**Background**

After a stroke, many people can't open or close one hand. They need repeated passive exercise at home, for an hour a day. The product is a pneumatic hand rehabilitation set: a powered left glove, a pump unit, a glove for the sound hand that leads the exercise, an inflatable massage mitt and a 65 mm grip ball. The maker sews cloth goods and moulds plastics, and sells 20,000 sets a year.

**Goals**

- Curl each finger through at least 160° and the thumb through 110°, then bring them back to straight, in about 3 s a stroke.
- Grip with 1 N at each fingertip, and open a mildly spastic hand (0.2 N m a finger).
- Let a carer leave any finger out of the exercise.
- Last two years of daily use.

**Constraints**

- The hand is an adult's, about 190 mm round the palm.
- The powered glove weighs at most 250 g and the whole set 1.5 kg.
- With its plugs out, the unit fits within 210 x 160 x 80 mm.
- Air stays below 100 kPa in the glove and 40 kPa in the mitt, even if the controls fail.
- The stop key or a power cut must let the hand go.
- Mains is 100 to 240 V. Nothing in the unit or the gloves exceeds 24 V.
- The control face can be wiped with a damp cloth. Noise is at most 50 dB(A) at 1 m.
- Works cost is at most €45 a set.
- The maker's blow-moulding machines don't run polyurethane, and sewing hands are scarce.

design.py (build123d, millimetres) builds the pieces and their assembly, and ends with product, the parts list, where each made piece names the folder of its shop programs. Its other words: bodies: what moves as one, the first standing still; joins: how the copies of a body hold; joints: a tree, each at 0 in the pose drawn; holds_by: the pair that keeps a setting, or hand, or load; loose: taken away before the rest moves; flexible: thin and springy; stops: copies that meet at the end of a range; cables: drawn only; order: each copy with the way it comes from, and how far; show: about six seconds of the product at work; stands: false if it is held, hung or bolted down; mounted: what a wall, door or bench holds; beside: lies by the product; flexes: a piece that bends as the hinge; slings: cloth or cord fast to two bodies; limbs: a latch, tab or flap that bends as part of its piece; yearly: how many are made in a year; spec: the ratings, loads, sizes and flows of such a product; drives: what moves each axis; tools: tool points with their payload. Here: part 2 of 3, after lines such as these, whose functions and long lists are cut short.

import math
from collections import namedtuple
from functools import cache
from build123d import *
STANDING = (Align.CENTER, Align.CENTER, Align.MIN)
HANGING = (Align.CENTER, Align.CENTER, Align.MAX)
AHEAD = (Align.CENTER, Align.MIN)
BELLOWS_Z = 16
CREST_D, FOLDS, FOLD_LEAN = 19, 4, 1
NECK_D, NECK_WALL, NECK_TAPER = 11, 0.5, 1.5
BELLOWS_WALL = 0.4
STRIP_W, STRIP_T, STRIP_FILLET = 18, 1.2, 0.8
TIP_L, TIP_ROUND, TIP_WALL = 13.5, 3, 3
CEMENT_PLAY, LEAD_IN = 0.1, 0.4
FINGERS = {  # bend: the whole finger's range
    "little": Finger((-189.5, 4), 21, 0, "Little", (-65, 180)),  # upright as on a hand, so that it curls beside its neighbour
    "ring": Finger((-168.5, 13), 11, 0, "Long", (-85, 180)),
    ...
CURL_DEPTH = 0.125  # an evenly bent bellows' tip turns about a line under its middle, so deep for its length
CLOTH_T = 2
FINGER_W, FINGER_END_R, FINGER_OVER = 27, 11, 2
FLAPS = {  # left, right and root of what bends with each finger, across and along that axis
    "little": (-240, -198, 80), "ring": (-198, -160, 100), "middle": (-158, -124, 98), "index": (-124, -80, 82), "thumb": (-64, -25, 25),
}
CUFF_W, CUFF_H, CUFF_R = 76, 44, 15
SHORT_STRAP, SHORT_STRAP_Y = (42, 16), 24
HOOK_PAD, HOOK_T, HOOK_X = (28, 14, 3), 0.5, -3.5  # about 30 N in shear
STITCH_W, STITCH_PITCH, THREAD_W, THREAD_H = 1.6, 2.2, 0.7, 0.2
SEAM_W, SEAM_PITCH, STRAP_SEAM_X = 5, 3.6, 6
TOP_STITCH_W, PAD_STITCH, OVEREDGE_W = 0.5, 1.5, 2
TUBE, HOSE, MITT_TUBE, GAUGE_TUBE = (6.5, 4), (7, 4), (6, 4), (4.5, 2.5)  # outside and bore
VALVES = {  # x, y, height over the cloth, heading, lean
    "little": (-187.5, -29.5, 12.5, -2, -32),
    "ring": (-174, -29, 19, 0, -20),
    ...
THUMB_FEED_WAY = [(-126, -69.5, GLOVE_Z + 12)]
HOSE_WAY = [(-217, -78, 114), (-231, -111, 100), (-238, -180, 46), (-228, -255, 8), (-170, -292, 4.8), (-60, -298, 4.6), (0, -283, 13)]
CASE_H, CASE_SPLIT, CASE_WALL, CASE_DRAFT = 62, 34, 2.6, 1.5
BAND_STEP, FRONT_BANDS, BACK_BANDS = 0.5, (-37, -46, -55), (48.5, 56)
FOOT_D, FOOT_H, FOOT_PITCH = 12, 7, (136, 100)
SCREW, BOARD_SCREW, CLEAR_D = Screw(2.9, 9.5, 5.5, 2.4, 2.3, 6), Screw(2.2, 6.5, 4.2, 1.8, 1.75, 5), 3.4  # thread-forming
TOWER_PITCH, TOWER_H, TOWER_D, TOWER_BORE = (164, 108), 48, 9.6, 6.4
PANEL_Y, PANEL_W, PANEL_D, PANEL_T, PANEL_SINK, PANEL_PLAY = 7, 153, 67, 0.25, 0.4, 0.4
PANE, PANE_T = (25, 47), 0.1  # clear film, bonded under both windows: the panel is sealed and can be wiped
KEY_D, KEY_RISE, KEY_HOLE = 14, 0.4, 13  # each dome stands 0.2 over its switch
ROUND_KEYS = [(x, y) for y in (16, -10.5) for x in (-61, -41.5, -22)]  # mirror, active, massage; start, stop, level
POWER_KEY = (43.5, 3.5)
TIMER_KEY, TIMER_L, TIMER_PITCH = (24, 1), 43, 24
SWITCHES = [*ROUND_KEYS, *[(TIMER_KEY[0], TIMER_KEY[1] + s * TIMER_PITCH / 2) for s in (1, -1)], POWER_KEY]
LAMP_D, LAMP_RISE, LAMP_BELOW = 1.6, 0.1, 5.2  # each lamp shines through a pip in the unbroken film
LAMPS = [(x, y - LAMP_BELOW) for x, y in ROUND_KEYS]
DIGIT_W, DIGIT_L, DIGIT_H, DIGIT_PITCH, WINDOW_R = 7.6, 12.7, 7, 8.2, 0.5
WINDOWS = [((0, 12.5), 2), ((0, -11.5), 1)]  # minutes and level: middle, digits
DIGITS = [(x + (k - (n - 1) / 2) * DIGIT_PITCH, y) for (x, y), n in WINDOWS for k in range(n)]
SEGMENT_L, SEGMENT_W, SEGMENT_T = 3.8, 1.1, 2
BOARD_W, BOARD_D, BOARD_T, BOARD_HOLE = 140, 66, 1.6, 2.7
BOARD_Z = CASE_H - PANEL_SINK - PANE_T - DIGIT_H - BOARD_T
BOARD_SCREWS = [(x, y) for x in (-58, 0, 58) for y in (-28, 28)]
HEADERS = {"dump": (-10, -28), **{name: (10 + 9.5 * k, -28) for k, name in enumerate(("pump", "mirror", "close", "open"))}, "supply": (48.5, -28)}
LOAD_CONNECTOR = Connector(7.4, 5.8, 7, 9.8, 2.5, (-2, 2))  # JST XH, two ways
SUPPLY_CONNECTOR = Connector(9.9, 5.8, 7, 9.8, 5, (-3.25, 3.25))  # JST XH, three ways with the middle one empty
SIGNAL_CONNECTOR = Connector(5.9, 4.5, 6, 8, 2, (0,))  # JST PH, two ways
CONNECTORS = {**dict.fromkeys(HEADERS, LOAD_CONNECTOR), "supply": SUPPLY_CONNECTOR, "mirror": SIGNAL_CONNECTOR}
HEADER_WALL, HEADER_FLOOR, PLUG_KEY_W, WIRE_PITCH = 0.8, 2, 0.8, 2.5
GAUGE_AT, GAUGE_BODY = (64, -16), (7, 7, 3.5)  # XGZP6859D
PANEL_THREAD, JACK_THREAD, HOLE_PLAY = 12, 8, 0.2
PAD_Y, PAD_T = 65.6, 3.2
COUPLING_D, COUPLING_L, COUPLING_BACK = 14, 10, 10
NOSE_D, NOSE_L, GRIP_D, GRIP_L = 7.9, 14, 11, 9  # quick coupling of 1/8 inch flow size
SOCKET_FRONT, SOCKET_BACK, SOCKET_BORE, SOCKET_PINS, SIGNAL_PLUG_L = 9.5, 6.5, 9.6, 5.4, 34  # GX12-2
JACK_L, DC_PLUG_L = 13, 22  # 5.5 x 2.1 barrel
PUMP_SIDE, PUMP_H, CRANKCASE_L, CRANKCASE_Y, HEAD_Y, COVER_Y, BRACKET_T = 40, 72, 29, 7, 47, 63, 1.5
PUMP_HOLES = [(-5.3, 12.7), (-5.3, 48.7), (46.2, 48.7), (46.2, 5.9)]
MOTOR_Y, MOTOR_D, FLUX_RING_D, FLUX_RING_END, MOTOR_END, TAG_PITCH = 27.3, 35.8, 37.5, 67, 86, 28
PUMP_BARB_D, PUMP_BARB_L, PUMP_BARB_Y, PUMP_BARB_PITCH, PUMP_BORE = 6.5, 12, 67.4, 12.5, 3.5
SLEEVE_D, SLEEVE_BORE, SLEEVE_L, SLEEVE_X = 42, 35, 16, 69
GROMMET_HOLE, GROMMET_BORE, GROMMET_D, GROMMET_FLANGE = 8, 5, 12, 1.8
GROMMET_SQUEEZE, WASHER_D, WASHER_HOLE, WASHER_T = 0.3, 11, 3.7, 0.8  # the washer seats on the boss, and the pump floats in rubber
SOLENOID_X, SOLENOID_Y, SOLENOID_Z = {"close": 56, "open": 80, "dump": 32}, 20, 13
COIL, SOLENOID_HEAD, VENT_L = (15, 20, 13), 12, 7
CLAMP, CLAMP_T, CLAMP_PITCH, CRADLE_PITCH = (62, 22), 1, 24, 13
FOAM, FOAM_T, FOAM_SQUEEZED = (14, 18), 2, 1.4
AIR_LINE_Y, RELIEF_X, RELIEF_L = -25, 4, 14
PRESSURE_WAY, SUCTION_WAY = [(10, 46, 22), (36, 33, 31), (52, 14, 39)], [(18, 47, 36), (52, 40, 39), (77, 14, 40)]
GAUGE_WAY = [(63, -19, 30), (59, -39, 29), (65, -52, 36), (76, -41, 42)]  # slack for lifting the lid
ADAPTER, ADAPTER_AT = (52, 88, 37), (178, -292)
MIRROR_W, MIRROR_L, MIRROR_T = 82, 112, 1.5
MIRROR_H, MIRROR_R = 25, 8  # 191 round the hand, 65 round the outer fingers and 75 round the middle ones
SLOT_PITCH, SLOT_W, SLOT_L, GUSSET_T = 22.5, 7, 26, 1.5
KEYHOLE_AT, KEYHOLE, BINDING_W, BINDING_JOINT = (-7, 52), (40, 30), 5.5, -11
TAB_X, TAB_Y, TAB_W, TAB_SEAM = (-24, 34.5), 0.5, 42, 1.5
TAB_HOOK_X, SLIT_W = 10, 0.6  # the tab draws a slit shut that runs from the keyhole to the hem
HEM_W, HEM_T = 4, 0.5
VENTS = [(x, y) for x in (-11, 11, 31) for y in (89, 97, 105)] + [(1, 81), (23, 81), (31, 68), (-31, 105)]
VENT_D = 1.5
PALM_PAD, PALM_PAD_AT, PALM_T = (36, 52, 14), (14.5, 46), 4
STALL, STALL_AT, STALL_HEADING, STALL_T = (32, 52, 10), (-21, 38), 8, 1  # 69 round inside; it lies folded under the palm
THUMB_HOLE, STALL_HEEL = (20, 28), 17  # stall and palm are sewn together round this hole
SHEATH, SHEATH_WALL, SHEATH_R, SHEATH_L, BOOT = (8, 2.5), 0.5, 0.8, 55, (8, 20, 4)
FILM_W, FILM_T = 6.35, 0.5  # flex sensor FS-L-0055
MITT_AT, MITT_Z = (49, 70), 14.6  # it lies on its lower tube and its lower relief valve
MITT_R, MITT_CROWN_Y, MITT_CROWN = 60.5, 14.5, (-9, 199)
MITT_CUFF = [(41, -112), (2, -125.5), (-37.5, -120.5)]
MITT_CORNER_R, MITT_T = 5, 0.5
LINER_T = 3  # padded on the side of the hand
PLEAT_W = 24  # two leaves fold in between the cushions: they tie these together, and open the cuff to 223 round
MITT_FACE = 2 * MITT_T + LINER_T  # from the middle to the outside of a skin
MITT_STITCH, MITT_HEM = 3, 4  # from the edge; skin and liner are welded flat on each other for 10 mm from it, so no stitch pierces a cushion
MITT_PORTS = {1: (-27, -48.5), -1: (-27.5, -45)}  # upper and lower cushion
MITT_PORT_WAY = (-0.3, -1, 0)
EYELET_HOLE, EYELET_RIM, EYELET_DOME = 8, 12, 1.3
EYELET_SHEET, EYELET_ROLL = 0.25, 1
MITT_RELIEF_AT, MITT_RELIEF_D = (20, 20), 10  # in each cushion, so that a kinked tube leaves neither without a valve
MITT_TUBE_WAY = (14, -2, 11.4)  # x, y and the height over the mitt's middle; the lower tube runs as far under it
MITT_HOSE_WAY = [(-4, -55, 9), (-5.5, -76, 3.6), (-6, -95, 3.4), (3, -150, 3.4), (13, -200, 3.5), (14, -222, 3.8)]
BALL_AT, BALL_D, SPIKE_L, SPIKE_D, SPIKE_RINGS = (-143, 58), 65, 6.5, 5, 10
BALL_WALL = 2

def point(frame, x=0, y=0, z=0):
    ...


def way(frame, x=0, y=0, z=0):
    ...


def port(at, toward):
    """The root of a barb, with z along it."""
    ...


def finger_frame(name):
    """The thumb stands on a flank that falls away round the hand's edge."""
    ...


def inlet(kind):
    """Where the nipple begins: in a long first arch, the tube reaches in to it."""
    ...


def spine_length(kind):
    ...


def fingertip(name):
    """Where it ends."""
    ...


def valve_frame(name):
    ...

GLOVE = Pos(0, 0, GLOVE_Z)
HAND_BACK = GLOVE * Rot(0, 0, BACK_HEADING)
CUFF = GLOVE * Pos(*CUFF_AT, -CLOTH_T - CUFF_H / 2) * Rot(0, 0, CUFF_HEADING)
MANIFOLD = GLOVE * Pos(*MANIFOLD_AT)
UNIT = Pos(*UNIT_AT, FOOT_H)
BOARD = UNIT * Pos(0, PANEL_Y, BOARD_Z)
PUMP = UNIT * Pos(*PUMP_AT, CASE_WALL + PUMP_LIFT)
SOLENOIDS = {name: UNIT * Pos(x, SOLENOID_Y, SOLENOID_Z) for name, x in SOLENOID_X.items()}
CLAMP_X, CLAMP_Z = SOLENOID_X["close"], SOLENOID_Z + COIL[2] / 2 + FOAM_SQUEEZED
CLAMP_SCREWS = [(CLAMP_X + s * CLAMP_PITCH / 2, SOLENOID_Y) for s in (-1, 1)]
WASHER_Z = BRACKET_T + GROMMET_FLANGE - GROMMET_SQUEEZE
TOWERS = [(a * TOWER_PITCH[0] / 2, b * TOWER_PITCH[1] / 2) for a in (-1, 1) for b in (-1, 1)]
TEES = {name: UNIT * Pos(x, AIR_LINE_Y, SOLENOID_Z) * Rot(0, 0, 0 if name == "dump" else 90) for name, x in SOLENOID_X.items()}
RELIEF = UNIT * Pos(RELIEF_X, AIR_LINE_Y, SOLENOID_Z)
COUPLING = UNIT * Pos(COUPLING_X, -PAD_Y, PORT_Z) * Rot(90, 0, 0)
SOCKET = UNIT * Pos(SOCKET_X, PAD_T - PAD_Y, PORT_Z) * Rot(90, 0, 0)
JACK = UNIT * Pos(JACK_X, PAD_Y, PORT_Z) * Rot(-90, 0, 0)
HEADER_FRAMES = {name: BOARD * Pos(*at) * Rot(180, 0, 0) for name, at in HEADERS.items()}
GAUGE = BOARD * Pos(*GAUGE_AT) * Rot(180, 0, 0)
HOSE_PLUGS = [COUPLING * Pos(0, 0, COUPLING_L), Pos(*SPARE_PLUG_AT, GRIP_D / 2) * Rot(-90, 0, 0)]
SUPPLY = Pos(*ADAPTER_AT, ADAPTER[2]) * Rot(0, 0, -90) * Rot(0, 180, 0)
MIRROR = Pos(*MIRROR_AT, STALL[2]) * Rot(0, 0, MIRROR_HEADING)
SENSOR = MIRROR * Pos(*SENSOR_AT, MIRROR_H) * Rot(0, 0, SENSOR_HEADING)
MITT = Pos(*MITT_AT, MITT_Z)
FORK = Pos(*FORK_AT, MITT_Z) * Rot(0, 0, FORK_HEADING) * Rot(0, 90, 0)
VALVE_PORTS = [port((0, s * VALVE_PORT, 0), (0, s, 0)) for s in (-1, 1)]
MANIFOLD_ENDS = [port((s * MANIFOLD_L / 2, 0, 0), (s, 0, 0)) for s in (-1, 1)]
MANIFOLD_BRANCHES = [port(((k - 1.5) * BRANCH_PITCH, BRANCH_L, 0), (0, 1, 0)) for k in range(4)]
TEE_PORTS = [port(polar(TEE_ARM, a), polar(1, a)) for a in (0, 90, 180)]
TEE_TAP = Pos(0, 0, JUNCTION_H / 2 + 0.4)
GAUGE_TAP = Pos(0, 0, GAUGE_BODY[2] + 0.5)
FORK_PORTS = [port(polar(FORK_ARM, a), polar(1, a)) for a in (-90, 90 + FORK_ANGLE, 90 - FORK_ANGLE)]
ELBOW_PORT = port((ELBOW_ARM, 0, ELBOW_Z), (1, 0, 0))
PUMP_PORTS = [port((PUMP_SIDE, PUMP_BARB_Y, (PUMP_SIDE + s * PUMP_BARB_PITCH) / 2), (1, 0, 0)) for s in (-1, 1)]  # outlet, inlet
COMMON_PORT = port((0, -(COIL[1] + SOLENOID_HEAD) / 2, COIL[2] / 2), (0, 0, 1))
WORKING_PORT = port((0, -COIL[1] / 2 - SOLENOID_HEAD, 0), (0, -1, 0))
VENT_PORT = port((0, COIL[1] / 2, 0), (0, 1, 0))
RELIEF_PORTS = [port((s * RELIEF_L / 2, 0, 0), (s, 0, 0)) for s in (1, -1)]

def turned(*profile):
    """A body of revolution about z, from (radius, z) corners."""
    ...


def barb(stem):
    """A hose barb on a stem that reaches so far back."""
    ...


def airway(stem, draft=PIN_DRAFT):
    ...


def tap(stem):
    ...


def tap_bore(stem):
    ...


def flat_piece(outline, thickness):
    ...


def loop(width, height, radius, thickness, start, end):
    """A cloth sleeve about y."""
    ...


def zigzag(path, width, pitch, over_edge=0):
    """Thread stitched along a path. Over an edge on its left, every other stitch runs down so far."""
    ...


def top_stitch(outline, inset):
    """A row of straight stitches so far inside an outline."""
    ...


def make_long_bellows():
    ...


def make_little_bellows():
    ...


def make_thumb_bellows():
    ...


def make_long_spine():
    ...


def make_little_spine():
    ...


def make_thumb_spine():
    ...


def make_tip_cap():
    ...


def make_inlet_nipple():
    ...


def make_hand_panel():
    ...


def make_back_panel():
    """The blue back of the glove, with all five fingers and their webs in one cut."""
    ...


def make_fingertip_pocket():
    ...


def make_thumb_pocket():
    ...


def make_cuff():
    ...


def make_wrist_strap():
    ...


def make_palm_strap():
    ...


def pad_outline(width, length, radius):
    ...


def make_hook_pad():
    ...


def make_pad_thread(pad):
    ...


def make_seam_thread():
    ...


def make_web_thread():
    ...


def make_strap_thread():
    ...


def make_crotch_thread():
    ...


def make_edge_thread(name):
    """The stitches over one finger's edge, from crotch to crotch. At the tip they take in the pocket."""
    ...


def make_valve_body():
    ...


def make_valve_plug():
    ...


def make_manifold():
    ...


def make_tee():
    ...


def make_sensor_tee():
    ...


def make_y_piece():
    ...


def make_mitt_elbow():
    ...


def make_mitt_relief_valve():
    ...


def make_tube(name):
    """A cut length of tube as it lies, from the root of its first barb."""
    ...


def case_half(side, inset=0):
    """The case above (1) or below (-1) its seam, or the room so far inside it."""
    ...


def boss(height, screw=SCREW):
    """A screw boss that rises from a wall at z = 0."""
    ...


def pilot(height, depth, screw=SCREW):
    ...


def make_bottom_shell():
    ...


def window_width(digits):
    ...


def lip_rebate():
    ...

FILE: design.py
def make_top_shell():
    ceiling, panel = CASE_H - CASE_WALL, Plane.XY.offset(CASE_H).shift_origin((0, PANEL_Y, CASE_H))
    with BuildPart() as part:
        add(case_half(1))
        add(case_half(1, CASE_WALL), mode=Mode.SUBTRACT)
        add(lip_rebate(), mode=Mode.SUBTRACT)
        with BuildSketch(panel):
            Rectangle(PANEL_W + 2 * PANEL_PLAY, PANEL_D + 2 * PANEL_PLAY)
        extrude(amount=-PANEL_SINK, mode=Mode.SUBTRACT)
        with Locations(panel.offset(-PANEL_SINK - PANE_T)):
            add(make_window_pane(PANEL_PLAY), mode=Mode.SUBTRACT)
        with BuildSketch(panel):
            with Locations(*SWITCHES):
                Circle(KEY_HOLE / 2)
            for middle, digits in WINDOWS:
                with Locations(middle):
                    RectangleRounded(window_width(digits) + 0.8, DIGIT_L + 1, WINDOW_R)
        extrude(amount=-CASE_WALL, mode=Mode.SUBTRACT)
        post = ceiling - BOARD_Z - BOARD_T
        with Locations(*[Pos(x, y + PANEL_Y, ceiling) * Rot(180, 0, 0) for x, y in BOARD_SCREWS]):
            add(boss(post, BOARD_SCREW))
            add(pilot(post, post + 0.8, BOARD_SCREW), mode=Mode.SUBTRACT)
        post = ceiling - BAND_STEP - TOWER_H
        with Locations(*[Pos(x, y, ceiling - BAND_STEP) * Rot(180, 0, 0) for x, y in TOWERS]):
            add(boss(post))
            add(pilot(post, SCREW.length), mode=Mode.SUBTRACT)
    return part.part


def key_domes():
    with BuildPart() as part:
        with BuildSketch():
            with Locations(*ROUND_KEYS, POWER_KEY):
                Circle(KEY_D / 2)
            with Locations(TIMER_KEY):
                SlotOverall(TIMER_L, KEY_D, rotation=90)
        extrude(amount=KEY_RISE, taper=40)
        with Locations(*[(x, y, KEY_RISE) for x, y in LAMPS]):
            Cone(LAMP_D / 2, LAMP_D / 2 - 2 * LAMP_RISE, LAMP_RISE, align=STANDING)
    return part.part


def make_window_pane(play=0):
    with BuildSketch() as outline:
        RectangleRounded(PANE[0] + 2 * play, PANE[1] + 2 * play, 2)
    return flat_piece(outline.sketch, PANE_T)


def make_overlay():
    with BuildPart() as part:
        Box(PANEL_W, PANEL_D, PANEL_T, align=STANDING)
        with Locations((0, 0, PANEL_T)):
            add(key_domes())
        add(key_domes(), mode=Mode.SUBTRACT)
        with BuildSketch():
            for middle, digits in WINDOWS:
                with Locations(middle):
                    RectangleRounded(window_width(digits), DIGIT_L, WINDOW_R)
        extrude(amount=KEY_RISE + PANEL_T, mode=Mode.SUBTRACT)
    return part.part


def make_control_board():
    with BuildSketch() as outline:
        Rectangle(BOARD_W, BOARD_D)
        with Locations(*BOARD_SCREWS):
            Circle(BOARD_HOLE / 2, mode=Mode.SUBTRACT)
    return flat_piece(outline.sketch, BOARD_T)


def make_valve_clamp():
    with BuildSketch() as outline:
        RectangleRounded(*CLAMP, 3)
        with GridLocations(CLAMP_PITCH, 0, 2, 1):
            Circle(CLEAR_D / 2, mode=Mode.SUBTRACT)
    return flat_piece(outline.sketch, CLAMP_T)


def make_clamp_pad():
    with BuildSketch() as outline:
        RectangleRounded(*FOAM, 1)
    return flat_piece(outline.sketch, FOAM_T)


def make_pump_sleeve():
    with BuildSketch() as ring:
        Circle(SLEEVE_D / 2)
        Circle(SLEEVE_BORE / 2, mode=Mode.SUBTRACT)
    return flat_piece(ring.sketch, SLEEVE_L)


def make_pump():
    motor = Plane((0, MOTOR_Y, PUMP_SIDE / 2), x_dir=(0, 1, 0), z_dir=(1, 0, 0))
    cover = Plane((PUMP_SIDE / 2, PUMP_H, PUMP_SIDE / 2), x_dir=(1, 0, 0), z_dir=(0, 1, 0))
    with BuildPart() as part:
        with BuildSketch():  # crankcase and head
            Polygon((0, CRANKCASE_Y), (CRANKCASE_L, CRANKCASE_Y), (CRANKCASE_L, HEAD_Y), (PUMP_SIDE, HEAD_Y), (PUMP_SIDE, PUMP_H), (0, PUMP_H), align=None)
        extrude(amount=PUMP_SIDE)
        with BuildSketch(cover.offset(COVER_Y - PUMP_H), cover.offset(2 * (COVER_Y - PUMP_H))):  # seams of valve plate and diaphragm
            Rectangle(PUMP_SIDE + 1, PUMP_SIDE + 1)
            Rectangle(PUMP_SIDE - 1, PUMP_SIDE - 1, mode=Mode.SUBTRACT)
        extrude(amount=0.6, mode=Mode.SUBTRACT)
        with BuildSketch(cover):  # ribs and screw pockets
            with GridLocations(0, 4, 1, 7):
                SlotOverall(PUMP_SIDE - 14, 2)
            with GridLocations(PUMP_SIDE - 7, PUMP_SIDE - 7, 2, 2):
                Circle(3.1)
                Circle(2.6, mode=Mode.SUBTRACT)
                Rectangle(3, 0.7)
                Rectangle(0.7, 3)
        extrude(amount=-1.5, mode=Mode.SUBTRACT)
        with Locations(*PUMP_HOLES):
            Cylinder(GROMMET_D / 2 + 0.1, PUMP_SIDE, align=STANDING, mode=Mode.SUBTRACT)
        with BuildSketch():  # bracket
            for x, y in PUMP_HOLES:
                with Locations((x - math.copysign(6, x), y)):
                    RectangleRounded(25, GROMMET_D + 1, 3)
            with Locations(*PUMP_HOLES):
                Circle(GROMMET_HOLE / 2, mode=Mode.SUBTRACT)
            with Locations((CRANKCASE_L, MOTOR_Y)):
                Rectangle(8, PUMP_SIDE)
        extrude(amount=BRACKET_T)
        with Locations(motor):
            add(turned((0, CRANKCASE_L), (FLUX_RING_D / 2, CRANKCASE_L), (FLUX_RING_D / 2, FLUX_RING_END), (MOTOR_D / 2, FLUX_RING_END),
                       (MOTOR_D / 2, MOTOR_END - 0.6), (MOTOR_D / 2 - 0.6, MOTOR_END), (6.5, MOTOR_END), (6, MOTOR_END + 3.5), (0, MOTOR_END + 3.5)))
            with Locations((0, 0, MOTOR_END)), GridLocations(0, TAG_PITCH, 1, 2):
                Box(4, 0.6, 6, align=STANDING)
        with Locations(*PUMP_PORTS):
            add(turned((PUMP_BORE / 2, 0), (PUMP_BARB_D / 2, 0), (PUMP_BARB_D / 2, PUMP_BARB_L / 2), (PUMP_BARB_D / 2 - 0.7, PUMP_BARB_L), (PUMP_BORE / 2, PUMP_BARB_L)))
    return part.part


def make_grommet():
    with BuildPart() as part:
        with Locations((0, 0, -GROMMET_FLANGE), (0, 0, BRACKET_T)):
            Cylinder(GROMMET_D / 2, GROMMET_FLANGE, align=STANDING)
        fillet(part.edges(), 0.4 * GROMMET_FLANGE)
        Cylinder(GROMMET_HOLE / 2, BRACKET_T, align=STANDING)
        Hole(GROMMET_BORE / 2)
    return part.part


def make_washer():
    return turned((WASHER_HOLE / 2, 0), (WASHER_D / 2, 0), (WASHER_D / 2, WASHER_T), (WASHER_HOLE / 2, WASHER_T))


def make_solenoid_valve(ways=3):
    with BuildPart() as part:
        Box(*COIL)
        Box(COIL[0], COIL[1] - 3, COIL[2] - 2.4, mode=Mode.SUBTRACT)
        Cylinder(COIL[2] / 2 - 1.4, COIL[1], rotation=(90, 0, 0))
        with Locations((0, COMMON_PORT.position.Y, 0)):
            Box(COIL[2], SOLENOID_HEAD, COIL[2])
        with Locations(VENT_PORT):
            add(turned((1, 0), (1.5, 0), (1.5, VENT_L), (1, VENT_L)))
        for end, stem in ((WORKING_PORT, SOLENOID_HEAD / 2 + 2), (COMMON_PORT, COIL[2] / 2 + 2))[:ways - 1]:
            with Locations(end):
                add(barb(1))
                add(airway(stem, 0), mode=Mode.SUBTRACT)
    return part.part


def make_dump_valve():
    return make_solenoid_valve(ways=2)


def make_intake_filter():
    return turned((1.3, 0), (3, 0), (3, 4), (5, 5), (5, 11), (4, 12), (1.3, 12))


def make_relief_valve():
    with BuildPart() as part:
        add(turned((0, -4.5), (5, -4.5), (5, 12), (6, 12), (6, 17), (1, 17), (1, 14), (0, 14)))
        with Locations(*RELIEF_PORTS):
            add(barb(RELIEF_L / 2 - 1))
            add(airway(RELIEF_L / 2, 0), mode=Mode.SUBTRACT)
    return part.part


def make_air_coupling():
    bore, thread = NOSE_D / 2 + 0.05, PANEL_THREAD / 2
    with BuildPart() as part:
        add(turned((0, -COUPLING_BACK), (thread, -COUPLING_BACK), (thread, 0), (COUPLING_D / 2 + 0.5, 0), (COUPLING_D / 2 + 0.5, 1.5), (thread, 2),
                   (thread, COUPLING_L - 3), (COUPLING_D / 2, COUPLING_L - 2.5), (COUPLING_D / 2, COUPLING_L), (bore + LEAD_IN, COUPLING_L),
                   (bore, COUPLING_L - LEAD_IN), (bore, COUPLING_L - NOSE_L - 0.5), (0, COUPLING_L - NOSE_L - 0.5)))
        with Locations(port((0, 0, -COUPLING_BACK), (0, 0, -1))):
            add(barb(1))
            add(airway(COUPLING_BACK, 0), mode=Mode.SUBTRACT)
        add(make_coupling_latch(), mode=Mode.SUBTRACT)
    return part.part


def make_coupling_latch():
    with BuildPart() as part:
        with BuildSketch(Plane.XY.offset(COUPLING_L - 1.9)):  # the gate, sprung up into the plug's groove
            with Locations((0, 1.5)):
                Rectangle(10, 14)
            with Locations((0, 0.6)):
                Circle(NOSE_D / 2 + 0.1, mode=Mode.SUBTRACT)
        extrude(amount=0.8)
        with BuildSketch(Plane.XZ.offset(-9)):  # the thumb pad
            with Locations((0, COUPLING_L - 4.5)):
                RectangleRounded(10, 7.4, 2.5)
        extrude(amount=0.8)
    return part.part


def make_hose_plug():
    nose = NOSE_D / 2
    with BuildPart() as part:
        add(turned((0, -NOSE_L), (nose - 0.7, -NOSE_L), (nose, 1.5 - NOSE_L), (nose, -11), (2.8, -11), (2.8, -9), (nose, -9), (nose, -2), (nose - 0.7, -2),
                   (nose - 0.7, -0.9), (nose, -0.9), (nose, 0), (GRIP_D / 2, 0), (GRIP_D / 2, 2), (GRIP_D / 2 - 1, 3), (GRIP_D / 2 - 1, GRIP_L - 3),
                   (GRIP_D / 2, GRIP_L - 2), (GRIP_D / 2, GRIP_L), (0, GRIP_L)))
        with Locations((0, 0, GRIP_L)):
            add(barb(1))
            add(airway(GRIP_L + NOSE_L, 0), mode=Mode.SUBTRACT)
    return part.part


def make_plug_seal():
    with BuildPart() as part:
        Torus(3.5, 0.75)
    return part.part


def make_nut(thread, flats, height):
    with BuildSketch() as outline:
        RegularPolygon(flats / 2, 6, major_radius=False)
        Circle(thread / 2, mode=Mode.SUBTRACT)
    return flat_piece(outline.sketch, height)


def make_signal_socket():
    thread = PANEL_THREAD / 2
    with BuildPart() as part:
        add(turned((0, -SOCKET_BACK), (thread, -SOCKET_BACK), (thread, -2), (7.5, -2), (7.5, 0), (thread, 0), (thread, SOCKET_FRONT - LEAD_IN),
                   (thread - LEAD_IN, SOCKET_FRONT), (SOCKET_BORE / 2, SOCKET_FRONT), (SOCKET_BORE / 2, 1), (0, 1)))
        with Locations((0, 0, -SOCKET_BACK - 3.5)), GridLocations(SOCKET_PINS, 0, 2, 1):
            Cylinder(0.5, 17.5, align=STANDING)
    return part.part


def make_signal_plug():
    thread, sleeve = PANEL_THREAD / 2, SOCKET_BORE / 2 - 0.15
    with BuildPart() as part:
        add(turned((0, 0), (sleeve, 0), (sleeve, 8.5), (thread, 8.5), (thread, 4.5), (7.5, 4.5), (7.5, 12), (6.5, 12), (6.5, SIGNAL_PLUG_L - 11),
                   (4.5, SIGNAL_PLUG_L - 8), (4.5, SIGNAL_PLUG_L), (0, SIGNAL_PLUG_L)))
        with GridLocations(SOCKET_PINS, 0, 2, 1):
            Cylinder(0.5, 8, align=STANDING, mode=Mode.SUBTRACT)
        with PolarLocations(7.5, 24):
            Box(0.7, 0.8, 12, align=STANDING, mode=Mode.SUBTRACT)
    return part.part


def make_dc_jack():
    return turned((0, -JACK_L), (3.25, -JACK_L), (3.25, -8), (JACK_THREAD / 2, -8), (JACK_THREAD / 2, 0), (5, 0), (5, 2), (2.75, 2), (2.75, -7.5), (1, -7.5), (1, 1), (0, 1))


def make_dc_plug():
    return turned((1.05, -9.5), (2.75, -9.5), (2.75, 0), (5, 0), (5, DC_PLUG_L - 8), (2.6, DC_PLUG_L), (0, DC_PLUG_L), (0, 0), (1.05, 0))


def make_adapter():
    with BuildPart() as part:
        Box(*ADAPTER, align=STANDING)
        fillet(part.edges().filter_by(Axis.Z), 6)
        fillet(part.edges().group_by(Axis.Z)[-1], 3)
        with BuildSketch() as nose:  # Europlug
            Polygon((17.6, 0), (12.6, 6.8), (-12.6, 6.8), (-17.6, 0), (-12.6, -6.8), (12.6, -6.8), align=None)
            fillet(nose.vertices(), 2)
        extrude(amount=-17)
        with GridLocations(18.6, 0, 2, 1):
            Cylinder(2, 36, align=HANGING)
        with Locations(port((0, -ADAPTER[1] / 2, ADAPTER[2] / 2), (0, -1, 0))):
            Cone(3.8, 2.8, 10, align=STANDING)
    return part.part


def make_screw(screw):
    shank, head = screw.d / 2, screw.head / 2
    with BuildPart() as part:
        add(turned((0, -screw.length), (0.2 * shank, -screw.length), (shank, 0.8 * screw.d - screw.length), (shank, 0), (head, 0),
                   (head, 0.58 * screw.head_h), (0.66 * head, screw.head_h), (0, screw.head_h)))
        with Locations((0, 0, screw.head_h)), PolarLocations(0, 2, angular_range=180):
            Box(screw.d, screw.d / 4, screw.head_h / 2, align=HANGING, mode=Mode.SUBTRACT)
    return part.part


def make_foot():
    return turned((0, -FOOT_H), (FOOT_D / 2 - 1, -FOOT_H), (FOOT_D / 2, 0), (0, 0))


def make_digit():
    with BuildPart() as part:
        Box(DIGIT_W, DIGIT_L, DIGIT_H - 0.05, align=STANDING)
        add(make_digit_segments(), mode=Mode.SUBTRACT)
    return part.part


def make_digit_segments():
    with BuildSketch(Plane.XY.offset(DIGIT_H - SEGMENT_T)) as figure:
        with GridLocations(0, SEGMENT_L, 1, 2):
            RectangleRounded(SEGMENT_L + SEGMENT_W, SEGMENT_L + SEGMENT_W, SEGMENT_W)
            Rectangle(SEGMENT_L - SEGMENT_W, SEGMENT_L - SEGMENT_W, mode=Mode.SUBTRACT)
    return flat_piece(figure.sketch, SEGMENT_T)


def make_pressure_sensor():
    with BuildPart() as part:
        Box(*GAUGE_BODY, align=STANDING)
        with GridLocations(2.54, 0, 3, 1):
            Box(0.8, GAUGE_BODY[1] + 3.5, 0.25, align=STANDING)
        with Locations(GAUGE_TAP):
            add(tap(1))
            add(tap_bore(1), mode=Mode.SUBTRACT)
    return part.part


def make_header(size=LOAD_CONNECTOR):
    with BuildPart() as part:
        Box(size.width, size.depth, size.height, align=STANDING)
        add(make_lead_plug(size, grip=0), mode=Mode.SUBTRACT)
    return part.part


def make_lead_plug(size=LOAD_CONNECTOR, grip=0.06):
    with BuildPart() as part:
        with BuildSketch(Plane.XY.offset(HEADER_FLOOR)):
            Rectangle(size.width - 2 * HEADER_WALL + grip, size.depth - 2 * HEADER_WALL + grip)
            with Locations(*[(x, 0) for x in size.keys]):
                Rectangle(PLUG_KEY_W, size.depth / 2, align=AHEAD)
        extrude(amount=size.mated - HEADER_FLOOR)
    return part.part


def make_supply_header():
    return make_header(SUPPLY_CONNECTOR)


def make_supply_lead_plug():
    return make_lead_plug(SUPPLY_CONNECTOR)


def make_signal_header():
    return make_header(SIGNAL_CONNECTOR)


def make_signal_lead_plug():
    return make_lead_plug(SIGNAL_CONNECTOR)


# ======== Mirror glove

def make_mirror_shell():
    with BuildPart() as part:
        with Locations((0, 0, MIRROR_H / 2)):
            add(loop(MIRROR_W, MIRROR_H, MIRROR_R, MIRROR_T, 0, MIRROR_L))
        with BuildSketch():
            with Locations((0, MIRROR_L)), GridLocations(SLOT_PITCH, 0, 3, 1):
                SlotOverall(2 * SLOT_L, SLOT_W, rotation=90)
        extrude(amount=MIRROR_H, mode=Mode.SUBTRACT)
        with BuildSketch(Plane.XY.offset(MIRROR_H)):
            with Locations(KEYHOLE_AT):
                SlotOverall(KEYHOLE[0] - 2 * BINDING_W, KEYHOLE[1] - 2 * BINDING_W)
                Rectangle(SLIT_W, MIRROR_L, align=(Align.CENTER, Align.MAX))
            with Locations(*VENTS):
                Circle(VENT_D / 2)
        extrude(amount=-MIRROR_T, mode=Mode.SUBTRACT)
        with BuildSketch():  # palm seam and thumb hole
            Rectangle(SLIT_W, MIRROR_L, align=AHEAD)
            with Locations(STALL_AT):
                SlotOverall(THUMB_HOLE[1], THUMB_HOLE[0], rotation=90 + STALL_HEADING)
        extrude(amount=MIRROR_T, mode=Mode.SUBTRACT)
    return part.part


def make_finger_gusset():
    with BuildSketch() as section:
        SlotOverall(2 * SLOT_L, SLOT_W, rotation=90)
        SlotOverall(2 * (SLOT_L - GUSSET_T), SLOT_W - 2 * GUSSET_T, rotation=90, mode=Mode.SUBTRACT)
        Rectangle(2 * SLOT_W, 2 * SLOT_L, align=AHEAD, mode=Mode.SUBTRACT)
    return flat_piece(section.sketch, MIRROR_H)


def tab_outline(inset):
    left, right = TAB_X
    with BuildSketch() as outline:
        with BuildLine():
            low, high, bend = TAB_Y + inset, TAB_Y + TAB_W - inset, right - TAB_W / 2
            Polyline((bend, high), (left, high), (left, low), (bend, low))
            ThreePointArc((bend, low), (right - inset, TAB_Y + TAB_W / 2), (bend, high))
        make_face()
    return outline.sketch


def keyhole_band(outer, inner):
    """A band round the keyhole, between two insets. It stops on each side of the slit, so that the wrist opens."""
    with BuildSketch() as band:
        with Locations(KEYHOLE_AT):
            SlotOverall(KEYHOLE[0] - 2 * outer, KEYHOLE[1] - 2 * outer)
            SlotOverall(KEYHOLE[0] - 2 * inner, KEYHOLE[1] - 2 * inner, mode=Mode.SUBTRACT)
        with Locations((BINDING_JOINT, TAB_Y + TAB_W + SLIT_W)):
            Rectangle(MIRROR_W, TAB_W, align=(Align.MIN, Align.MAX), mode=Mode.SUBTRACT)
    return band.sketch


def tab_band(outer, inner):
    """The same band, carried on round the tab."""
    with BuildSketch() as band:
        add(tab_outline(outer))
        add(tab_outline(inner), mode=Mode.SUBTRACT)
        with Locations((BINDING_JOINT, TAB_Y + TAB_W / 2)):
            Rectangle(MIRROR_W, TAB_W, align=(Align.MAX, Align.MIN), mode=Mode.SUBTRACT)
    return band.sketch


def make_binding():
    return flat_piece(keyhole_band(0, BINDING_W), CLOTH_T)


def make_tab_binding():
    return flat_piece(tab_band(0, BINDING_W), HEM_T)


def make_binding_thread():
    return flat_piece(keyhole_band((BINDING_W - TOP_STITCH_W) / 2, (BINDING_W + TOP_STITCH_W) / 2), THREAD_H)


def make_tab_thread():
    return flat_piece(tab_band((BINDING_W - TOP_STITCH_W) / 2, (BINDING_W + TOP_STITCH_W) / 2), THREAD_H)


def make_tab_root_thread():
    x = TAB_X[0] + TAB_SEAM
    return zigzag(Edge.make_line((x, TAB_Y + BINDING_W + 0.5), (x, TAB_Y + TAB_W - BINDING_W)), STITCH_W, STITCH_PITCH)


def make_closing_tab():
    with BuildSketch() as outline:
        add(tab_outline(0))
        add(keyhole_band(0, 2 * BINDING_W), mode=Mode.SUBTRACT)
    return flat_piece(outline.sketch, MIRROR_T)


def slit_loop(width, height, radius, thickness, length, slit_at):
    with BuildPart() as part:
        add(loop(width, height, radius, thickness, 0, length))
        with Locations(slit_at):
            Box(SLIT_W, 2 * length, height, mode=Mode.SUBTRACT)
    return part.part


def make_cuff_hem():
    return slit_loop(MIRROR_W + 2 * HEM_T, MIRROR_H + 2 * HEM_T, MIRROR_R + HEM_T, HEM_T, HEM_W, (KEYHOLE_AT[0], 0, MIRROR_H / 2))

def make_thumb_stall():
    width, length, height = STALL
    with BuildPart() as part:
        add(slit_loop(width, height, height / 2, STALL_T, length, (0, 0, -height / 2)))
        with BuildSketch(Plane.XY.offset(height / 2)):
            with Locations((0, STALL_HEEL)):
                SlotOverall(THUMB_HOLE[1], THUMB_HOLE[0], rotation=90)
        extrude(amount=-STALL_T, mode=Mode.SUBTRACT)
        with BuildSketch(Plane.YZ):  # a flap folds down and closes the heel
            with Locations((0, height / 2 - 2 * STALL_T)):
                Circle(2 * STALL_T)
                Circle(STALL_T, mode=Mode.SUBTRACT)
                Rectangle(height, height, align=(Align.MAX, Align.MIN), mode=Mode.INTERSECT)
                with Locations((-STALL_T, 0)):
                    Rectangle(STALL_T, height - 2 * STALL_T, align=Align.MAX)
        extrude(amount=THUMB_HOLE[0] / 2, both=True)
    return part.part


def make_palm_pad():
    return flat_piece(pad_outline(*PALM_PAD), PALM_T)


def make_sensor_sleeve():
    with BuildPart() as part:
        with BuildSketch():
            RectangleRounded(*SHEATH, SHEATH_R)
            RectangleRounded(SHEATH[0] - 2 * SHEATH_WALL, SHEATH[1] - 2 * SHEATH_WALL, SHEATH_R - SHEATH_WALL, mode=Mode.SUBTRACT)
        extrude(amount=SHEATH_L)
    return part.part


def make_bend_sensor():
    with BuildPart() as part:
        with BuildSketch() as boot:
            Rectangle(*BOOT[:2], align=AHEAD)
            chamfer(boot.vertices().group_by(Axis.Y)[0], 2)
        extrude(amount=BOOT[2])
        fillet(part.edges().group_by(Axis.Z)[-1], 1.2)
        with BuildSketch(Plane.XY.offset(SHEATH_WALL)):  # the film
            with Locations((0, BOOT[1])):
                Rectangle(FILM_W, SHEATH_L - 2, align=AHEAD)
        extrude(amount=FILM_T)
    return part.part


# ======== Mitt and ball

@cache
def mitt_outline():
    right, middle, left = MITT_CUFF
    with BuildSketch() as outline:
        with BuildLine():
            bow = CenterArc((0, MITT_CROWN_Y), MITT_R, *MITT_CROWN)
            Line(bow @ 1, left)
            ThreePointArc(left, middle, right)
            Line(right, bow @ 0)
        make_face()
        fillet(outline.vertices().sort_by(Axis.Y)[:2], MITT_CORNER_R)
    return outline.sketch


def mitt_band(outer, inner):
    """A band along both sides and round the crown, between two insets. It runs out at the cuff."""
    right, _, left = map(Vector, MITT_CUFF)
    with BuildSketch() as longer:
        with BuildLine():
            bow = CenterArc((0, MITT_CROWN_Y), MITT_R, *MITT_CROWN)
            Polyline(bow @ 1, *[corner + (corner - bow @ end).normalized() * 2 * PLEAT_W for corner, end in ((left, 1), (right, 0))], bow @ 0)
        make_face()
    with BuildSketch() as band:
        add(mitt_outline())
        if outer:
            add(offset(longer.sketch, -outer, mode=Mode.PRIVATE), mode=Mode.INTERSECT)
        add(offset(longer.sketch, -inner, mode=Mode.PRIVATE), mode=Mode.SUBTRACT)
    return band.sketch


def mitt_skin(side):
    """The outer wall of the upper (1) or lower (-1) air cushion."""
    with BuildSketch() as outline:
        add(mitt_outline())
        with Locations(MITT_PORTS[side]):
            Circle(EYELET_HOLE / 2 + EYELET_SHEET, mode=Mode.SUBTRACT)
        with Locations(MITT_RELIEF_AT):
            Circle(MITT_RELIEF_D / 2, mode=Mode.SUBTRACT)
    return flat_piece(outline.sketch, MITT_T)


def make_upper_mitt_skin():
    return mitt_skin(1)


def make_lower_mitt_skin():
    return mitt_skin(-1)


def make_mitt_liner():
    return flat_piece(mitt_outline(), LINER_T)


def make_mitt_pleat():
    return flat_piece(mitt_band(0, PLEAT_W), MITT_T)


def make_mitt_thread(inset):
    return flat_piece(mitt_band(inset - TOP_STITCH_W / 2, inset + TOP_STITCH_W / 2), THREAD_H)


def make_hem_thread():
    """Across one cushion's cuff edge, and through that cushion alone."""
    with BuildSketch() as thread:
        add(top_stitch(mitt_outline(), MITT_HEM))
        add(mitt_band(0, MITT_HEM + TOP_STITCH_W), mode=Mode.SUBTRACT)
    return flat_piece(thread.sketch, THREAD_H)


def make_eyelet():
    """As it is set: its barrel is rolled over the washer."""
    wide, back = (EYELET_RIM - EYELET_HOLE) / 4, -MITT_T - EYELET_SHEET
    with BuildPart() as part:
        with BuildSketch(Plane.XZ):
            with Locations((EYELET_HOLE / 2 + wide, 0)):
                Ellipse(wide, EYELET_DOME)
                Ellipse(wide - EYELET_SHEET, EYELET_DOME - EYELET_SHEET, mode=Mode.SUBTRACT)
                Rectangle(EYELET_RIM, EYELET_RIM, align=AHEAD, mode=Mode.INTERSECT)
        revolve(axis=Axis.Z)
        with BuildSketch(Plane.XZ):
            with Locations(((EYELET_HOLE + EYELET_ROLL) / 2, back)):
                Circle(EYELET_ROLL / 2)
                Circle(EYELET_ROLL / 2 - EYELET_SHEET, mode=Mode.SUBTRACT)
                Rectangle(EYELET_RIM, EYELET_RIM, align=AHEAD, mode=Mode.SUBTRACT)
            with Locations((EYELET_HOLE / 2, back)):
                Rectangle(EYELET_SHEET, -back, align=Align.MIN)
        revolve(axis=Axis.Z)
    return part.part


def make_eyelet_washer():
    hole, back = EYELET_HOLE / 2 + EYELET_SHEET + 0.05, -MITT_T - EYELET_SHEET
    return turned((hole, back), (EYELET_RIM / 2, back), (EYELET_RIM / 2, -MITT_T), (hole, -MITT_T))


def make_ball():
    core = BALL_D / 2 - SPIKE_L
    spikes = []
    for ring in range(SPIKE_RINGS + 1):
        down = 180 * ring / SPIKE_RINGS
        count = max(1, round(2.4 * SPIKE_RINGS * math.sin(math.radians(down))))
        spikes += [Rot(0, 0, 360 * (k + 0.5) / count) * Rot(0, down, 0) for k in range(count)]
    with BuildPart() as part:
        Sphere(core)
        with Locations(*spikes):
            add(turned((0, core - 0.5), (SPIKE_D / 2, core - 0.5), (0.6, BALL_D / 2), (0, BALL_D / 2)))
        Sphere(core - BALL_WALL, mode=Mode.SUBTRACT)
    return part.part


# ======== Layout of the fingers and the air lines

Run = namedtuple("Run", "start end ends size via", defaults=(TUBE, ()))


def bellows_frame(name):
    return finger_frame(name) * Pos(0, 0, BELLOWS_Z) * Rot(-90, 0, 0)


def nipple_frame(name):
    return bellows_frame(name) * Pos(0, 0, inlet(FINGERS[name].kind))


def cap_frame(name):
    return bellows_frame(name) * Pos(0, 0, spine_length(FINGERS[name].kind) - TIP_WALL) * Rot(180, 0, 0)


def pocket_frame(name):
    return finger_frame(name) * Pos(0, fingertip(name), -CLOTH_T) * Rot(0, 180, 0)


def alike(kind):
    return [name for name, finger in FINGERS.items() if finger.kind == kind]


def named(finger, role):
    """A finger's copy of spine, bellows, nipple, cap, pocket or thread."""
    kind, number = FINGERS[finger].kind, list(FINGERS).index(finger) + 1
    others = {"nipple": f"Inlet nipple-{number}", "cap": f"Tip cap-{number}",
              "pocket": "Thumb pocket-1" if finger == "thumb" else f"Fingertip pocket-{number}", "thread": f"{finger.title()} thread-1"}
    return others.get(role, f"{kind} {role}-{alike(kind).index(finger) + 1}")


def mitt_seat(side, at):
    """A place on the outside of the upper (1) or lower (-1) skin."""
    return MITT * Plane((*at, side * MITT_FACE), x_dir=MITT_PORT_WAY, z_dir=(0, 0, side)).location


def elbow_frame(side):
    return mitt_seat(side, MITT_PORTS[side])


@cache
def tubes():
    runs = {}
    for k, (name, outlet) in enumerate(zip(FINGERS, [*MANIFOLD_BRANCHES, MANIFOLD_ENDS[1]])):
        into, out = (valve_frame(name) * end for end in VALVE_PORTS)
        valve = f"Valve body-{k + 1}"
        runs[f"{name.title()} tube"] = Run(nipple_frame(name) * Rot(180, 0, 0), out, (named(name, "nipple"), valve))
        runs[f"{name.title()} feed tube"] = Run(MANIFOLD * outlet, into, ("Manifold-1", valve), via=THUMB_FEED_WAY if name == "thumb" else ())
    glove_plug, mitt_plug = (plug * Pos(0, 0, GRIP_L) for plug in HOSE_PLUGS)
    runs["Glove hose"] = Run(MANIFOLD * MANIFOLD_ENDS[0], glove_plug, ("Manifold-1", "Hose plug-1"), HOSE, HOSE_WAY)
    (close, opens, dump), (close_tee, sensor_tee, dump_tee) = SOLENOIDS.values(), TEES.values()
    inside = lambda spots: [point(UNIT, *spot) for spot in spots]
    runs["Pressure tube"] = Run(PUMP * PUMP_PORTS[0], close * COMMON_PORT, ("Pump-1", "Solenoid valve-1"), via=inside(PRESSURE_WAY))
    runs["Suction tube"] = Run(PUMP * PUMP_PORTS[1], opens * COMMON_PORT, ("Pump-1", "Solenoid valve-2"), via=inside(SUCTION_WAY))
    runs["Closing tube"] = Run(close * WORKING_PORT, close_tee * TEE_PORTS[0], ("Solenoid valve-1", "Tee-1"))
    runs["Opening tube"] = Run(opens * WORKING_PORT, sensor_tee * TEE_PORTS[0], ("Solenoid valve-2", "Sensor tee-1"))
    runs["Dump tube"] = Run(dump * WORKING_PORT, dump_tee * TEE_PORTS[1], ("Dump valve-1", "Tee-2"))
    runs["Loop tube"] = Run(sensor_tee * TEE_PORTS[2], close_tee * TEE_PORTS[2], ("Sensor tee-1", "Tee-1"))
    runs["Link tube"] = Run(close_tee * TEE_PORTS[1], dump_tee * TEE_PORTS[0], ("Tee-1", "Tee-2"))
    runs["Relief tube"] = Run(dump_tee * TEE_PORTS[2], RELIEF * RELIEF_PORTS[0], ("Tee-2", "Relief valve-1"))
    runs["Outlet tube"] = Run(RELIEF * RELIEF_PORTS[1], COUPLING * port((0, 0, -COUPLING_BACK), (0, 0, -1)), ("Relief valve-1", "Air coupling-1"))
    runs["Sensor tube"] = Run(GAUGE * GAUGE_TAP, sensor_tee * TEE_TAP, ("Pressure sensor-1", "Sensor tee-1"), GAUGE_TUBE, inside(GAUGE_WAY))
    for k, (name, side) in enumerate((("Upper", 1), ("Lower", -1)), 1):
        via = [(*MITT_TUBE_WAY[:2], MITT_Z + side * MITT_TUBE_WAY[2])]
        runs[f"{name} mitt tube"] = Run(elbow_frame(side) * ELBOW_PORT, FORK * FORK_PORTS[k], (f"Mitt elbow-{k}", "Y piece-1"), MITT_TUBE, via)
    runs["Mitt hose"] = Run(FORK * FORK_PORTS[0], mitt_plug, ("Y piece-1", "Hose plug-2"), MITT_TUBE, MITT_HOSE_WAY)
    return runs


def laid(name):
    return tubes()[name].start * make_tube(name)


def each(piece, spots):
    return [spot * piece for spot in spots]


if __name__ == "__main__":
    palm_side = CUFF * Pos(0, 0, -CUFF_H / 2)
    screw_places = [*[PUMP * Pos(x, y, WASHER_Z + WASHER_T) for x, y in PUMP_HOLES],
                    *[UNIT * Pos(x, y, CLAMP_Z + CLAMP_T) for x, y in CLAMP_SCREWS],
                    *[UNIT * Pos(x, y, TOWER_H - CASE_WALL) * Rot(180, 0, 0) for x, y in TOWERS]]
    digit_places = [BOARD * Pos(x, y, BOARD_T) for x, y in DIGITS]
    load_places = [HEADER_FRAMES[name] for name, size in CONNECTORS.items() if size == LOAD_CONNECTOR]
    mitt_sides = [MITT * Pos(0, 0, z) for z in (MITT_FACE, -MITT_FACE - THREAD_H)]
    assembly = Compound(children=[
        GLOVE * make_hand_panel(),  # Hand panel-1
        HAND_BACK * make_back_panel(),  # Back panel-1
        GLOVE * Pos(0, 0, -THREAD_H / 2) * make_seam_thread(),  # Seam thread-1
        GLOVE * make_web_thread(),  # Web thread-1
        GLOVE * make_crotch_thread(),  # Crotch thread-1
        CUFF * make_cuff(),  # Cuff-1
        CUFF * make_wrist_strap(),  # Wrist strap-1
        CUFF * Pos(STRAP_SEAM_X, 0, CUFF_H / 2 + CLOTH_T) * make_strap_thread(),  # Strap thread-1
        palm_side * Pos(0, SHORT_STRAP_Y, -CLOTH_T) * make_palm_strap(),  # Palm strap-1
        *each(make_hook_pad(), [palm_side * Pos(HOOK_X, 0), palm_side * Pos(HOOK_X, SHORT_STRAP_Y), MIRROR * Pos(TAB_HOOK_X, TAB_Y + TAB_W / 2, MIRROR_H - HOOK_T)]),  # Hook pad
        *each(make_pad_thread(HOOK_PAD), [palm_side * Pos(HOOK_X, y, -CLOTH_T - THREAD_H) for y in (0, SHORT_STRAP_Y)]),  # Hook thread
        *each(make_fingertip_pocket(), map(pocket_frame, alike("Little") + alike("Long"))),  # Fingertip pocket
        pocket_frame("thumb") * make_thumb_pocket(),  # Thumb pocket-1
        GLOVE * make_edge_thread("little"),  # Little thread-1
        GLOVE * make_edge_thread("ring"),  # Ring thread-1
        GLOVE * make_edge_thread("middle"),  # Middle thread-1
        GLOVE * make_edge_thread("index"),  # Index thread-1
        finger_frame("thumb") * Pos(0, fingertip("thumb")) * make_edge_thread("thumb"),  # Thumb thread-1
        *each(make_long_spine(), map(finger_frame, alike("Long"))),  # Long spine
        finger_frame("little") * make_little_spine(),  # Little spine-1
        finger_frame("thumb") * make_thumb_spine(),  # Thumb spine-1
        *each(make_long_bellows(), map(bellows_frame, alike("Long"))),  # Long bellows
        bellows_frame("little") * make_little_bellows(),  # Little bellows-1
        bellows_frame("thumb") * make_thumb_bellows(),  # Thumb bellows-1
        *each(make_inlet_nipple(), map(nipple_frame, FINGERS)),  # Inlet nipple
        *each(make_tip_cap(), map(cap_frame, FINGERS)),  # Tip cap
        *each(make_valve_body(), map(valve_frame, VALVES)),  # Valve body
        *each(make_valve_plug(), map(valve_frame, VALVES)),  # Valve plug
        MANIFOLD * make_manifold(),  # Manifold-1
        laid("Little tube"),  # Little tube-1
        laid("Ring tube"),  # Ring tube-1
        laid("Middle tube"),  # Middle tube-1
        laid("Index tube"),  # Index tube-1
        laid("Thumb tube"),  # Thumb tube-1
        laid("Little feed tube"),  # Little feed tube-1
        laid("Ring feed tube"),  # Ring feed tube-1
        laid("Middle feed tube"),  # Middle feed tube-1
        laid("Index feed tube"),  # Index feed tube-1
        laid("Thumb feed tube"),  # Thumb feed tube-1
        laid("Glove hose"),  # Glove hose-1
        *each(make_hose_plug(), HOSE_PLUGS),  # Hose plug
        *each(make_plug_seal(), [plug * Pos(0, 0, -10) for plug in HOSE_PLUGS]),  # Plug seal
        UNIT * make_bottom_shell(),  # Bottom shell-1
        UNIT * make_top_shell(),  # Top shell-1
        UNIT * Pos(0, PANEL_Y, CASE_H - PANEL_SINK) * make_overlay(),  # Overlay-1
        UNIT * Pos(0, PANEL_Y, CASE_H - PANEL_SINK - PANE_T) * make_window_pane(),  # Window pane-1
        *each(make_foot(), [UNIT * spot for spot in GridLocations(*FOOT_PITCH, 2, 2)]),  # Foot
        *each(make_screw(SCREW), screw_places),  # Screw
        BOARD * make_control_board(),  # Control board-1
        *each(make_screw(BOARD_SCREW), [BOARD * Pos(x, y, 0) * Rot(180, 0, 0) for x, y in BOARD_SCREWS]),  # Board screw
        *each(make_digit(), digit_places),  # Digit
        *each(make_digit_segments(), digit_places),  # Digit segments
        *each(make_header(), load_places),  # Header
        *each(make_lead_plug(), load_places),  # Lead plug
        HEADER_FRAMES["supply"] * make_supply_header(),  # Supply header-1
        HEADER_FRAMES["supply"] * make_supply_lead_plug(),  # Supply lead plug-1
        HEADER_FRAMES["mirror"] * make_signal_header(),  # Signal header-1
        HEADER_FRAMES["mirror"] * make_signal_lead_plug(),  # Signal lead plug-1
        PUMP * make_pump(),  # Pump-1
        *each(make_grommet(), [PUMP * Pos(x, y) for x, y in PUMP_HOLES]),  # Grommet
        *each(make_washer(), [PUMP * Pos(x, y, WASHER_Z) for x, y in PUMP_HOLES]),  # Washer
        PUMP * Pos(SLEEVE_X, MOTOR_Y, PUMP_SIDE / 2) * Rot(0, 90, 0) * make_pump_sleeve(),  # Pump sleeve-1
        *each(make_solenoid_valve(), [SOLENOIDS["close"], SOLENOIDS["open"]]),  # Solenoid valve
        SOLENOIDS["dump"] * make_dump_valve(),  # Dump valve-1
        *each(make_clamp_pad(), [valve * Pos(0, 0, COIL[2] / 2 + FOAM_SQUEEZED - FOAM_T) for valve in SOLENOIDS.values()]),  # Clamp pad
        UNIT * Pos(CLAMP_X, SOLENOID_Y, CLAMP_Z) * make_valve_clamp(),  # Valve clamp-1
        SOLENOIDS["open"] * VENT_PORT * Pos(0, 0, 2) * make_intake_filter(),  # Intake filter-1
        *each(make_tee(), [TEES["close"], TEES["dump"]]),  # Tee
        TEES["open"] * make_sensor_tee(),  # Sensor tee-1
        RELIEF * make_relief_valve(),  # Relief valve-1
        laid("Pressure tube"),  # Pressure tube-1
        laid("Suction tube"),  # Suction tube-1
        laid("Closing tube"),  # Closing tube-1
        laid("Opening tube"),  # Opening tube-1
        laid("Dump tube"),  # Dump tube-1
        laid("Loop tube"),  # Loop tube-1
        laid("Link tube"),  # Link tube-1
        laid("Relief tube"),  # Relief tube-1
        laid("Outlet tube"),  # Outlet tube-1
        GAUGE * make_pressure_sensor(),  # Pressure sensor-1
        laid("Sensor tube"),  # Sensor tube-1
        COUPLING * make_air_coupling(),  # Air coupling-1
        COUPLING * make_coupling_latch(),  # Coupling latch-1
        *each(make_nut(PANEL_THREAD, 14, 2), [COUPLING * Pos(0, 0, -PAD_T - 2), SOCKET * Pos(0, 0, PAD_T) * Rot(0, 0, 30)]),  # Panel nut
        SOCKET * make_signal_socket(),  # Signal socket-1
        SOCKET * Pos(0, 0, 1) * make_signal_plug(),  # Signal plug-1
        JACK * make_dc_jack(),  # DC jack-1
        JACK * Pos(0, 0, -PAD_T - 4) * make_nut(JACK_THREAD, 13, 4),  # Jack nut-1
        JACK * Pos(0, 0, 2) * make_dc_plug(),  # DC plug-1
        SUPPLY * make_adapter(),  # Adapter-1
        MIRROR * make_mirror_shell(),  # Mirror shell-1
        *each(make_finger_gusset(), [MIRROR * Pos(k * SLOT_PITCH, MIRROR_L) for k in (-1, 0, 1)]),  # Finger gusset
        MIRROR * Pos(0, 0, MIRROR_H) * make_closing_tab(),  # Closing tab-1
        MIRROR * Pos(0, 0, MIRROR_H) * make_binding(),  # Binding-1
        MIRROR * Pos(0, 0, MIRROR_H + MIRROR_T) * make_tab_binding(),  # Tab binding-1
        MIRROR * Pos(0, 0, MIRROR_H + CLOTH_T) * make_binding_thread(),  # Binding thread-1
        MIRROR * Pos(0, 0, MIRROR_H + CLOTH_T) * make_tab_thread(),  # Tab thread-1
        MIRROR * Pos(0, 0, MIRROR_H + MIRROR_T) * make_tab_root_thread(),  # Tab root thread-1
        MIRROR * Pos(0, 0, MIRROR_H / 2) * make_cuff_hem(),  # Cuff hem-1
        MIRROR * Pos(*STALL_AT, -STALL[2] / 2) * Rot(0, 0, STALL_HEADING) * Pos(0, -STALL_HEEL) * make_thumb_stall(),  # Thumb stall-1
        MIRROR * Pos(*PALM_PAD_AT, -PALM_T) * make_palm_pad(),  # Palm pad-1
        MIRROR * Pos(*PALM_PAD_AT, -PALM_T - THREAD_H) * make_pad_thread(PALM_PAD),  # Palm thread-1
        SENSOR * Pos(0, BOOT[1], SHEATH[1] / 2) * Rot(-90, 0, 0) * make_sensor_sleeve(),  # Sensor sleeve-1
        SENSOR * make_bend_sensor(),  # Bend sensor-1
        MITT * Pos(0, 0, MITT_FACE - MITT_T) * make_upper_mitt_skin(),  # Upper mitt skin-1
        MITT * Pos(0, 0, -MITT_FACE) * make_lower_mitt_skin(),  # Lower mitt skin-1
        *each(make_mitt_liner(), [MITT * Pos(0, 0, z) for z in (MITT_T, MITT_T - MITT_FACE)]),  # Mitt liner
        *each(make_mitt_pleat(), [MITT * Pos(0, 0, z) for z in (0, -MITT_T)]),  # Mitt pleat
        *each(make_mitt_elbow(), map(elbow_frame, MITT_PORTS)),  # Mitt elbow
        *each(make_eyelet(), map(elbow_frame, MITT_PORTS)),  # Eyelet
        *each(make_eyelet_washer(), map(elbow_frame, MITT_PORTS)),  # Eyelet washer
        *each(make_mitt_relief_valve(), [mitt_seat(side, MITT_RELIEF_AT) for side in MITT_PORTS]),  # Mitt relief valve
        *each(make_hem_thread(), mitt_sides),  # Hem thread
        *each(make_mitt_thread(MITT_STITCH), mitt_sides),  # Mitt thread
        MITT * Pos(0, 0, MITT_T) * make_mitt_thread(PLEAT_W - MITT_STITCH),  # Pleat thread-1
        FORK * make_y_piece(),  # Y piece-1
        laid("Upper mitt tube"),  # Upper mitt tube-1
        laid("Lower mitt tube"),  # Lower mitt tube-1
        laid("Mitt hose"),  # Mitt hose-1
        Pos(*BALL_AT, BALL_D / 2) * make_ball(),  # Ball-1
    ])


# ======== The product

BLUE_CLOTH, BLACK_CLOTH, GREY_CLOTH, MITT_CLOTH = "#2463c4 fabric", "#18181a fabric", "#b4b5b9 fabric", "#a3afba fabric"
BLUE, BLACK, WHITE, IVORY = "#2f5fe0 plastic", "#161616 plastic", "#f3f1f3 plastic", "#e8e6df plastic"
UP, DOWN, FRONT, BACK = (0, 0, 1), (0, 0, -1), (0, -1, 0), (0, 1, 0)


def made(material, finish, *names, **more):
    return {name: {"folder": name.lower().replace(" ", "_"), "material": material, "finish": finish, **more} for name in names}


def bought(what, material, finish, grams, **more):
    return {"bought": what, "material": material, "finish": finish, "grams": grams, **more}


def fine_thread(male, start, end):
    return [{"male": male, "d": PANEL_THREAD, "pitch": 1, "from": [0, 0, start], "to": [0, 0, end]}]


def numbered(piece, first, last):
    return [f"{piece}-{k}" for k in range(first, last + 1)]


def step(copies, source=UP, travel=80):
    return {"put": [copies] if isinstance(copies, str) else copies, "from": source, "travel": travel}


def stitch(thread):
    return {"put": [thread], "in_place": "threaded"}


def torque(bar):
    """N m about the middle of the strip, from the pressure on the bellows' mean diameter."""
    mean = (CREST_D + NECK_D) / 2 - BELLOWS_WALL
    return round(bar / 10 * math.pi * mean ** 2 / 4 * (BELLOWS_Z - STRIP_T / 2) / 1000, 3)


def curl_line(finger):
    """A finger's axis: square across its strip, under the middle of its bellows."""
    frame, root, tip = finger_frame(finger), inlet(FINGERS[finger].kind), spine_length(FINGERS[finger].kind)
    return {"at": point(frame, 0, (root + tip) / 2, BELLOWS_Z - CURL_DEPTH * (tip - root)), "axis": way(frame, x=-1), "range": FINGERS[finger].bend}


def flap(finger):
    """One finger of the back panel, and the line on which it leaves the hand."""
    frame, (left, right, root) = finger_frame(finger), FLAPS[finger]
    border = Plane(point(HAND_BACK, left, root), z_dir=way(HAND_BACK, x=1) if finger == "thumb" else way(HAND_BACK, y=1))
    return {"box": [(left, root, -FINGER_W), (right, root + fingertip(finger), CLOTH_T)], "range": [end / 2 for end in FINGERS[finger].bend],
            "at": border.intersect(Axis(point(frame, z=-CLOTH_T / 2), way(frame, y=1))), "axis": way(frame, z=1).cross(border.z_dir).normalized()}


def finger_joins(finger):
    """Polyurethane cement, which also holds each neck in its arch. Nipple and cap are the only joints in a finger's air."""
    arches, tube, nipple, cap, stall, thread = (named(finger, role) for role in ("spine", "bellows", "nipple", "cap", "pocket", "thread"))
    return [*[[end, seat, "glue"] for end in (nipple, cap) for seat in (tube, arches)], *[[arches, other, "glue"] for other in (tube, "Hand panel-1", "Back panel-1")],
            [thread, "Back panel-1", "sew"], [thread, stall, "sew"]]


def finger_steps(finger):
    """Sew on the pocket. Cement the cap on the bellows, and push it into the spine's tip. A wedge spreads each slit arch in turn and the neck
    drops in, so that no fold passes through an arch. Push the nipple home, test the finished actuator for leaks, and glue it on."""
    frame = finger_frame(finger)
    return [step(named(finger, "pocket"), way(frame, z=-1), 30), stitch(named(finger, "thread")),
            {"group": f"{finger} bellows", "steps": [{"put": [named(finger, "bellows")]}, step(named(finger, "cap"), way(frame, y=1), 30)]},
            {"group": f"{finger} actuator", "steps": [{"put": [named(finger, "spine")]}, step(f"@{finger} bellows", way(frame, z=1), 30),
                                                      step(named(finger, "nipple"), way(frame, y=-1), 30)]},
            step(f"@{finger} actuator", way(frame, z=1), 50)]


def cushion_steps(number, side, skin, *fittings):
    """The eyelet is set in the bare skin, with a die on each side, and then threaded over the elbow's barb and corner.
    The flanges are welded to the skin, and then the liner. The cuff edge is hemmed, and only then one leaf of the pleat is sewn to the welded margin."""
    outside, inside, elbow = (0, 0, side), (0, 0, -side), f"Mitt elbow-{number}"
    return [{"group": f"skin {number}", "steps": [{"put": [skin]}, step(f"Eyelet washer-{number}", inside, 20), step(f"Eyelet-{number}", outside, 20)]},
            {"put": [elbow]}, {"put": [f"@skin {number}"], "along": elbow}, *[step(fitting, inside, 20) for fitting in fittings],
            step(f"Mitt liner-{number}", inside, 20), stitch(f"Hem thread-{number}"), step(f"Mitt pleat-{number}", inside, 20), stitch(f"Mitt thread-{number}")]


def tube_steps(*names):
    return [step(f"{name}-1", way(tubes()[name].start, z=1), 15) for name in names]


def slack(header):
    """A loop behind the front wall: the lid lifts 70 mm before a lead is unplugged."""
    x = HEADERS[header][0]
    return [((x, -28, 38), FRONT), ((x, -49, 48), FRONT), ((x, -59, 39), DOWN), ((x, -49, 29), BACK), ((x, -36, 32), BACK)]
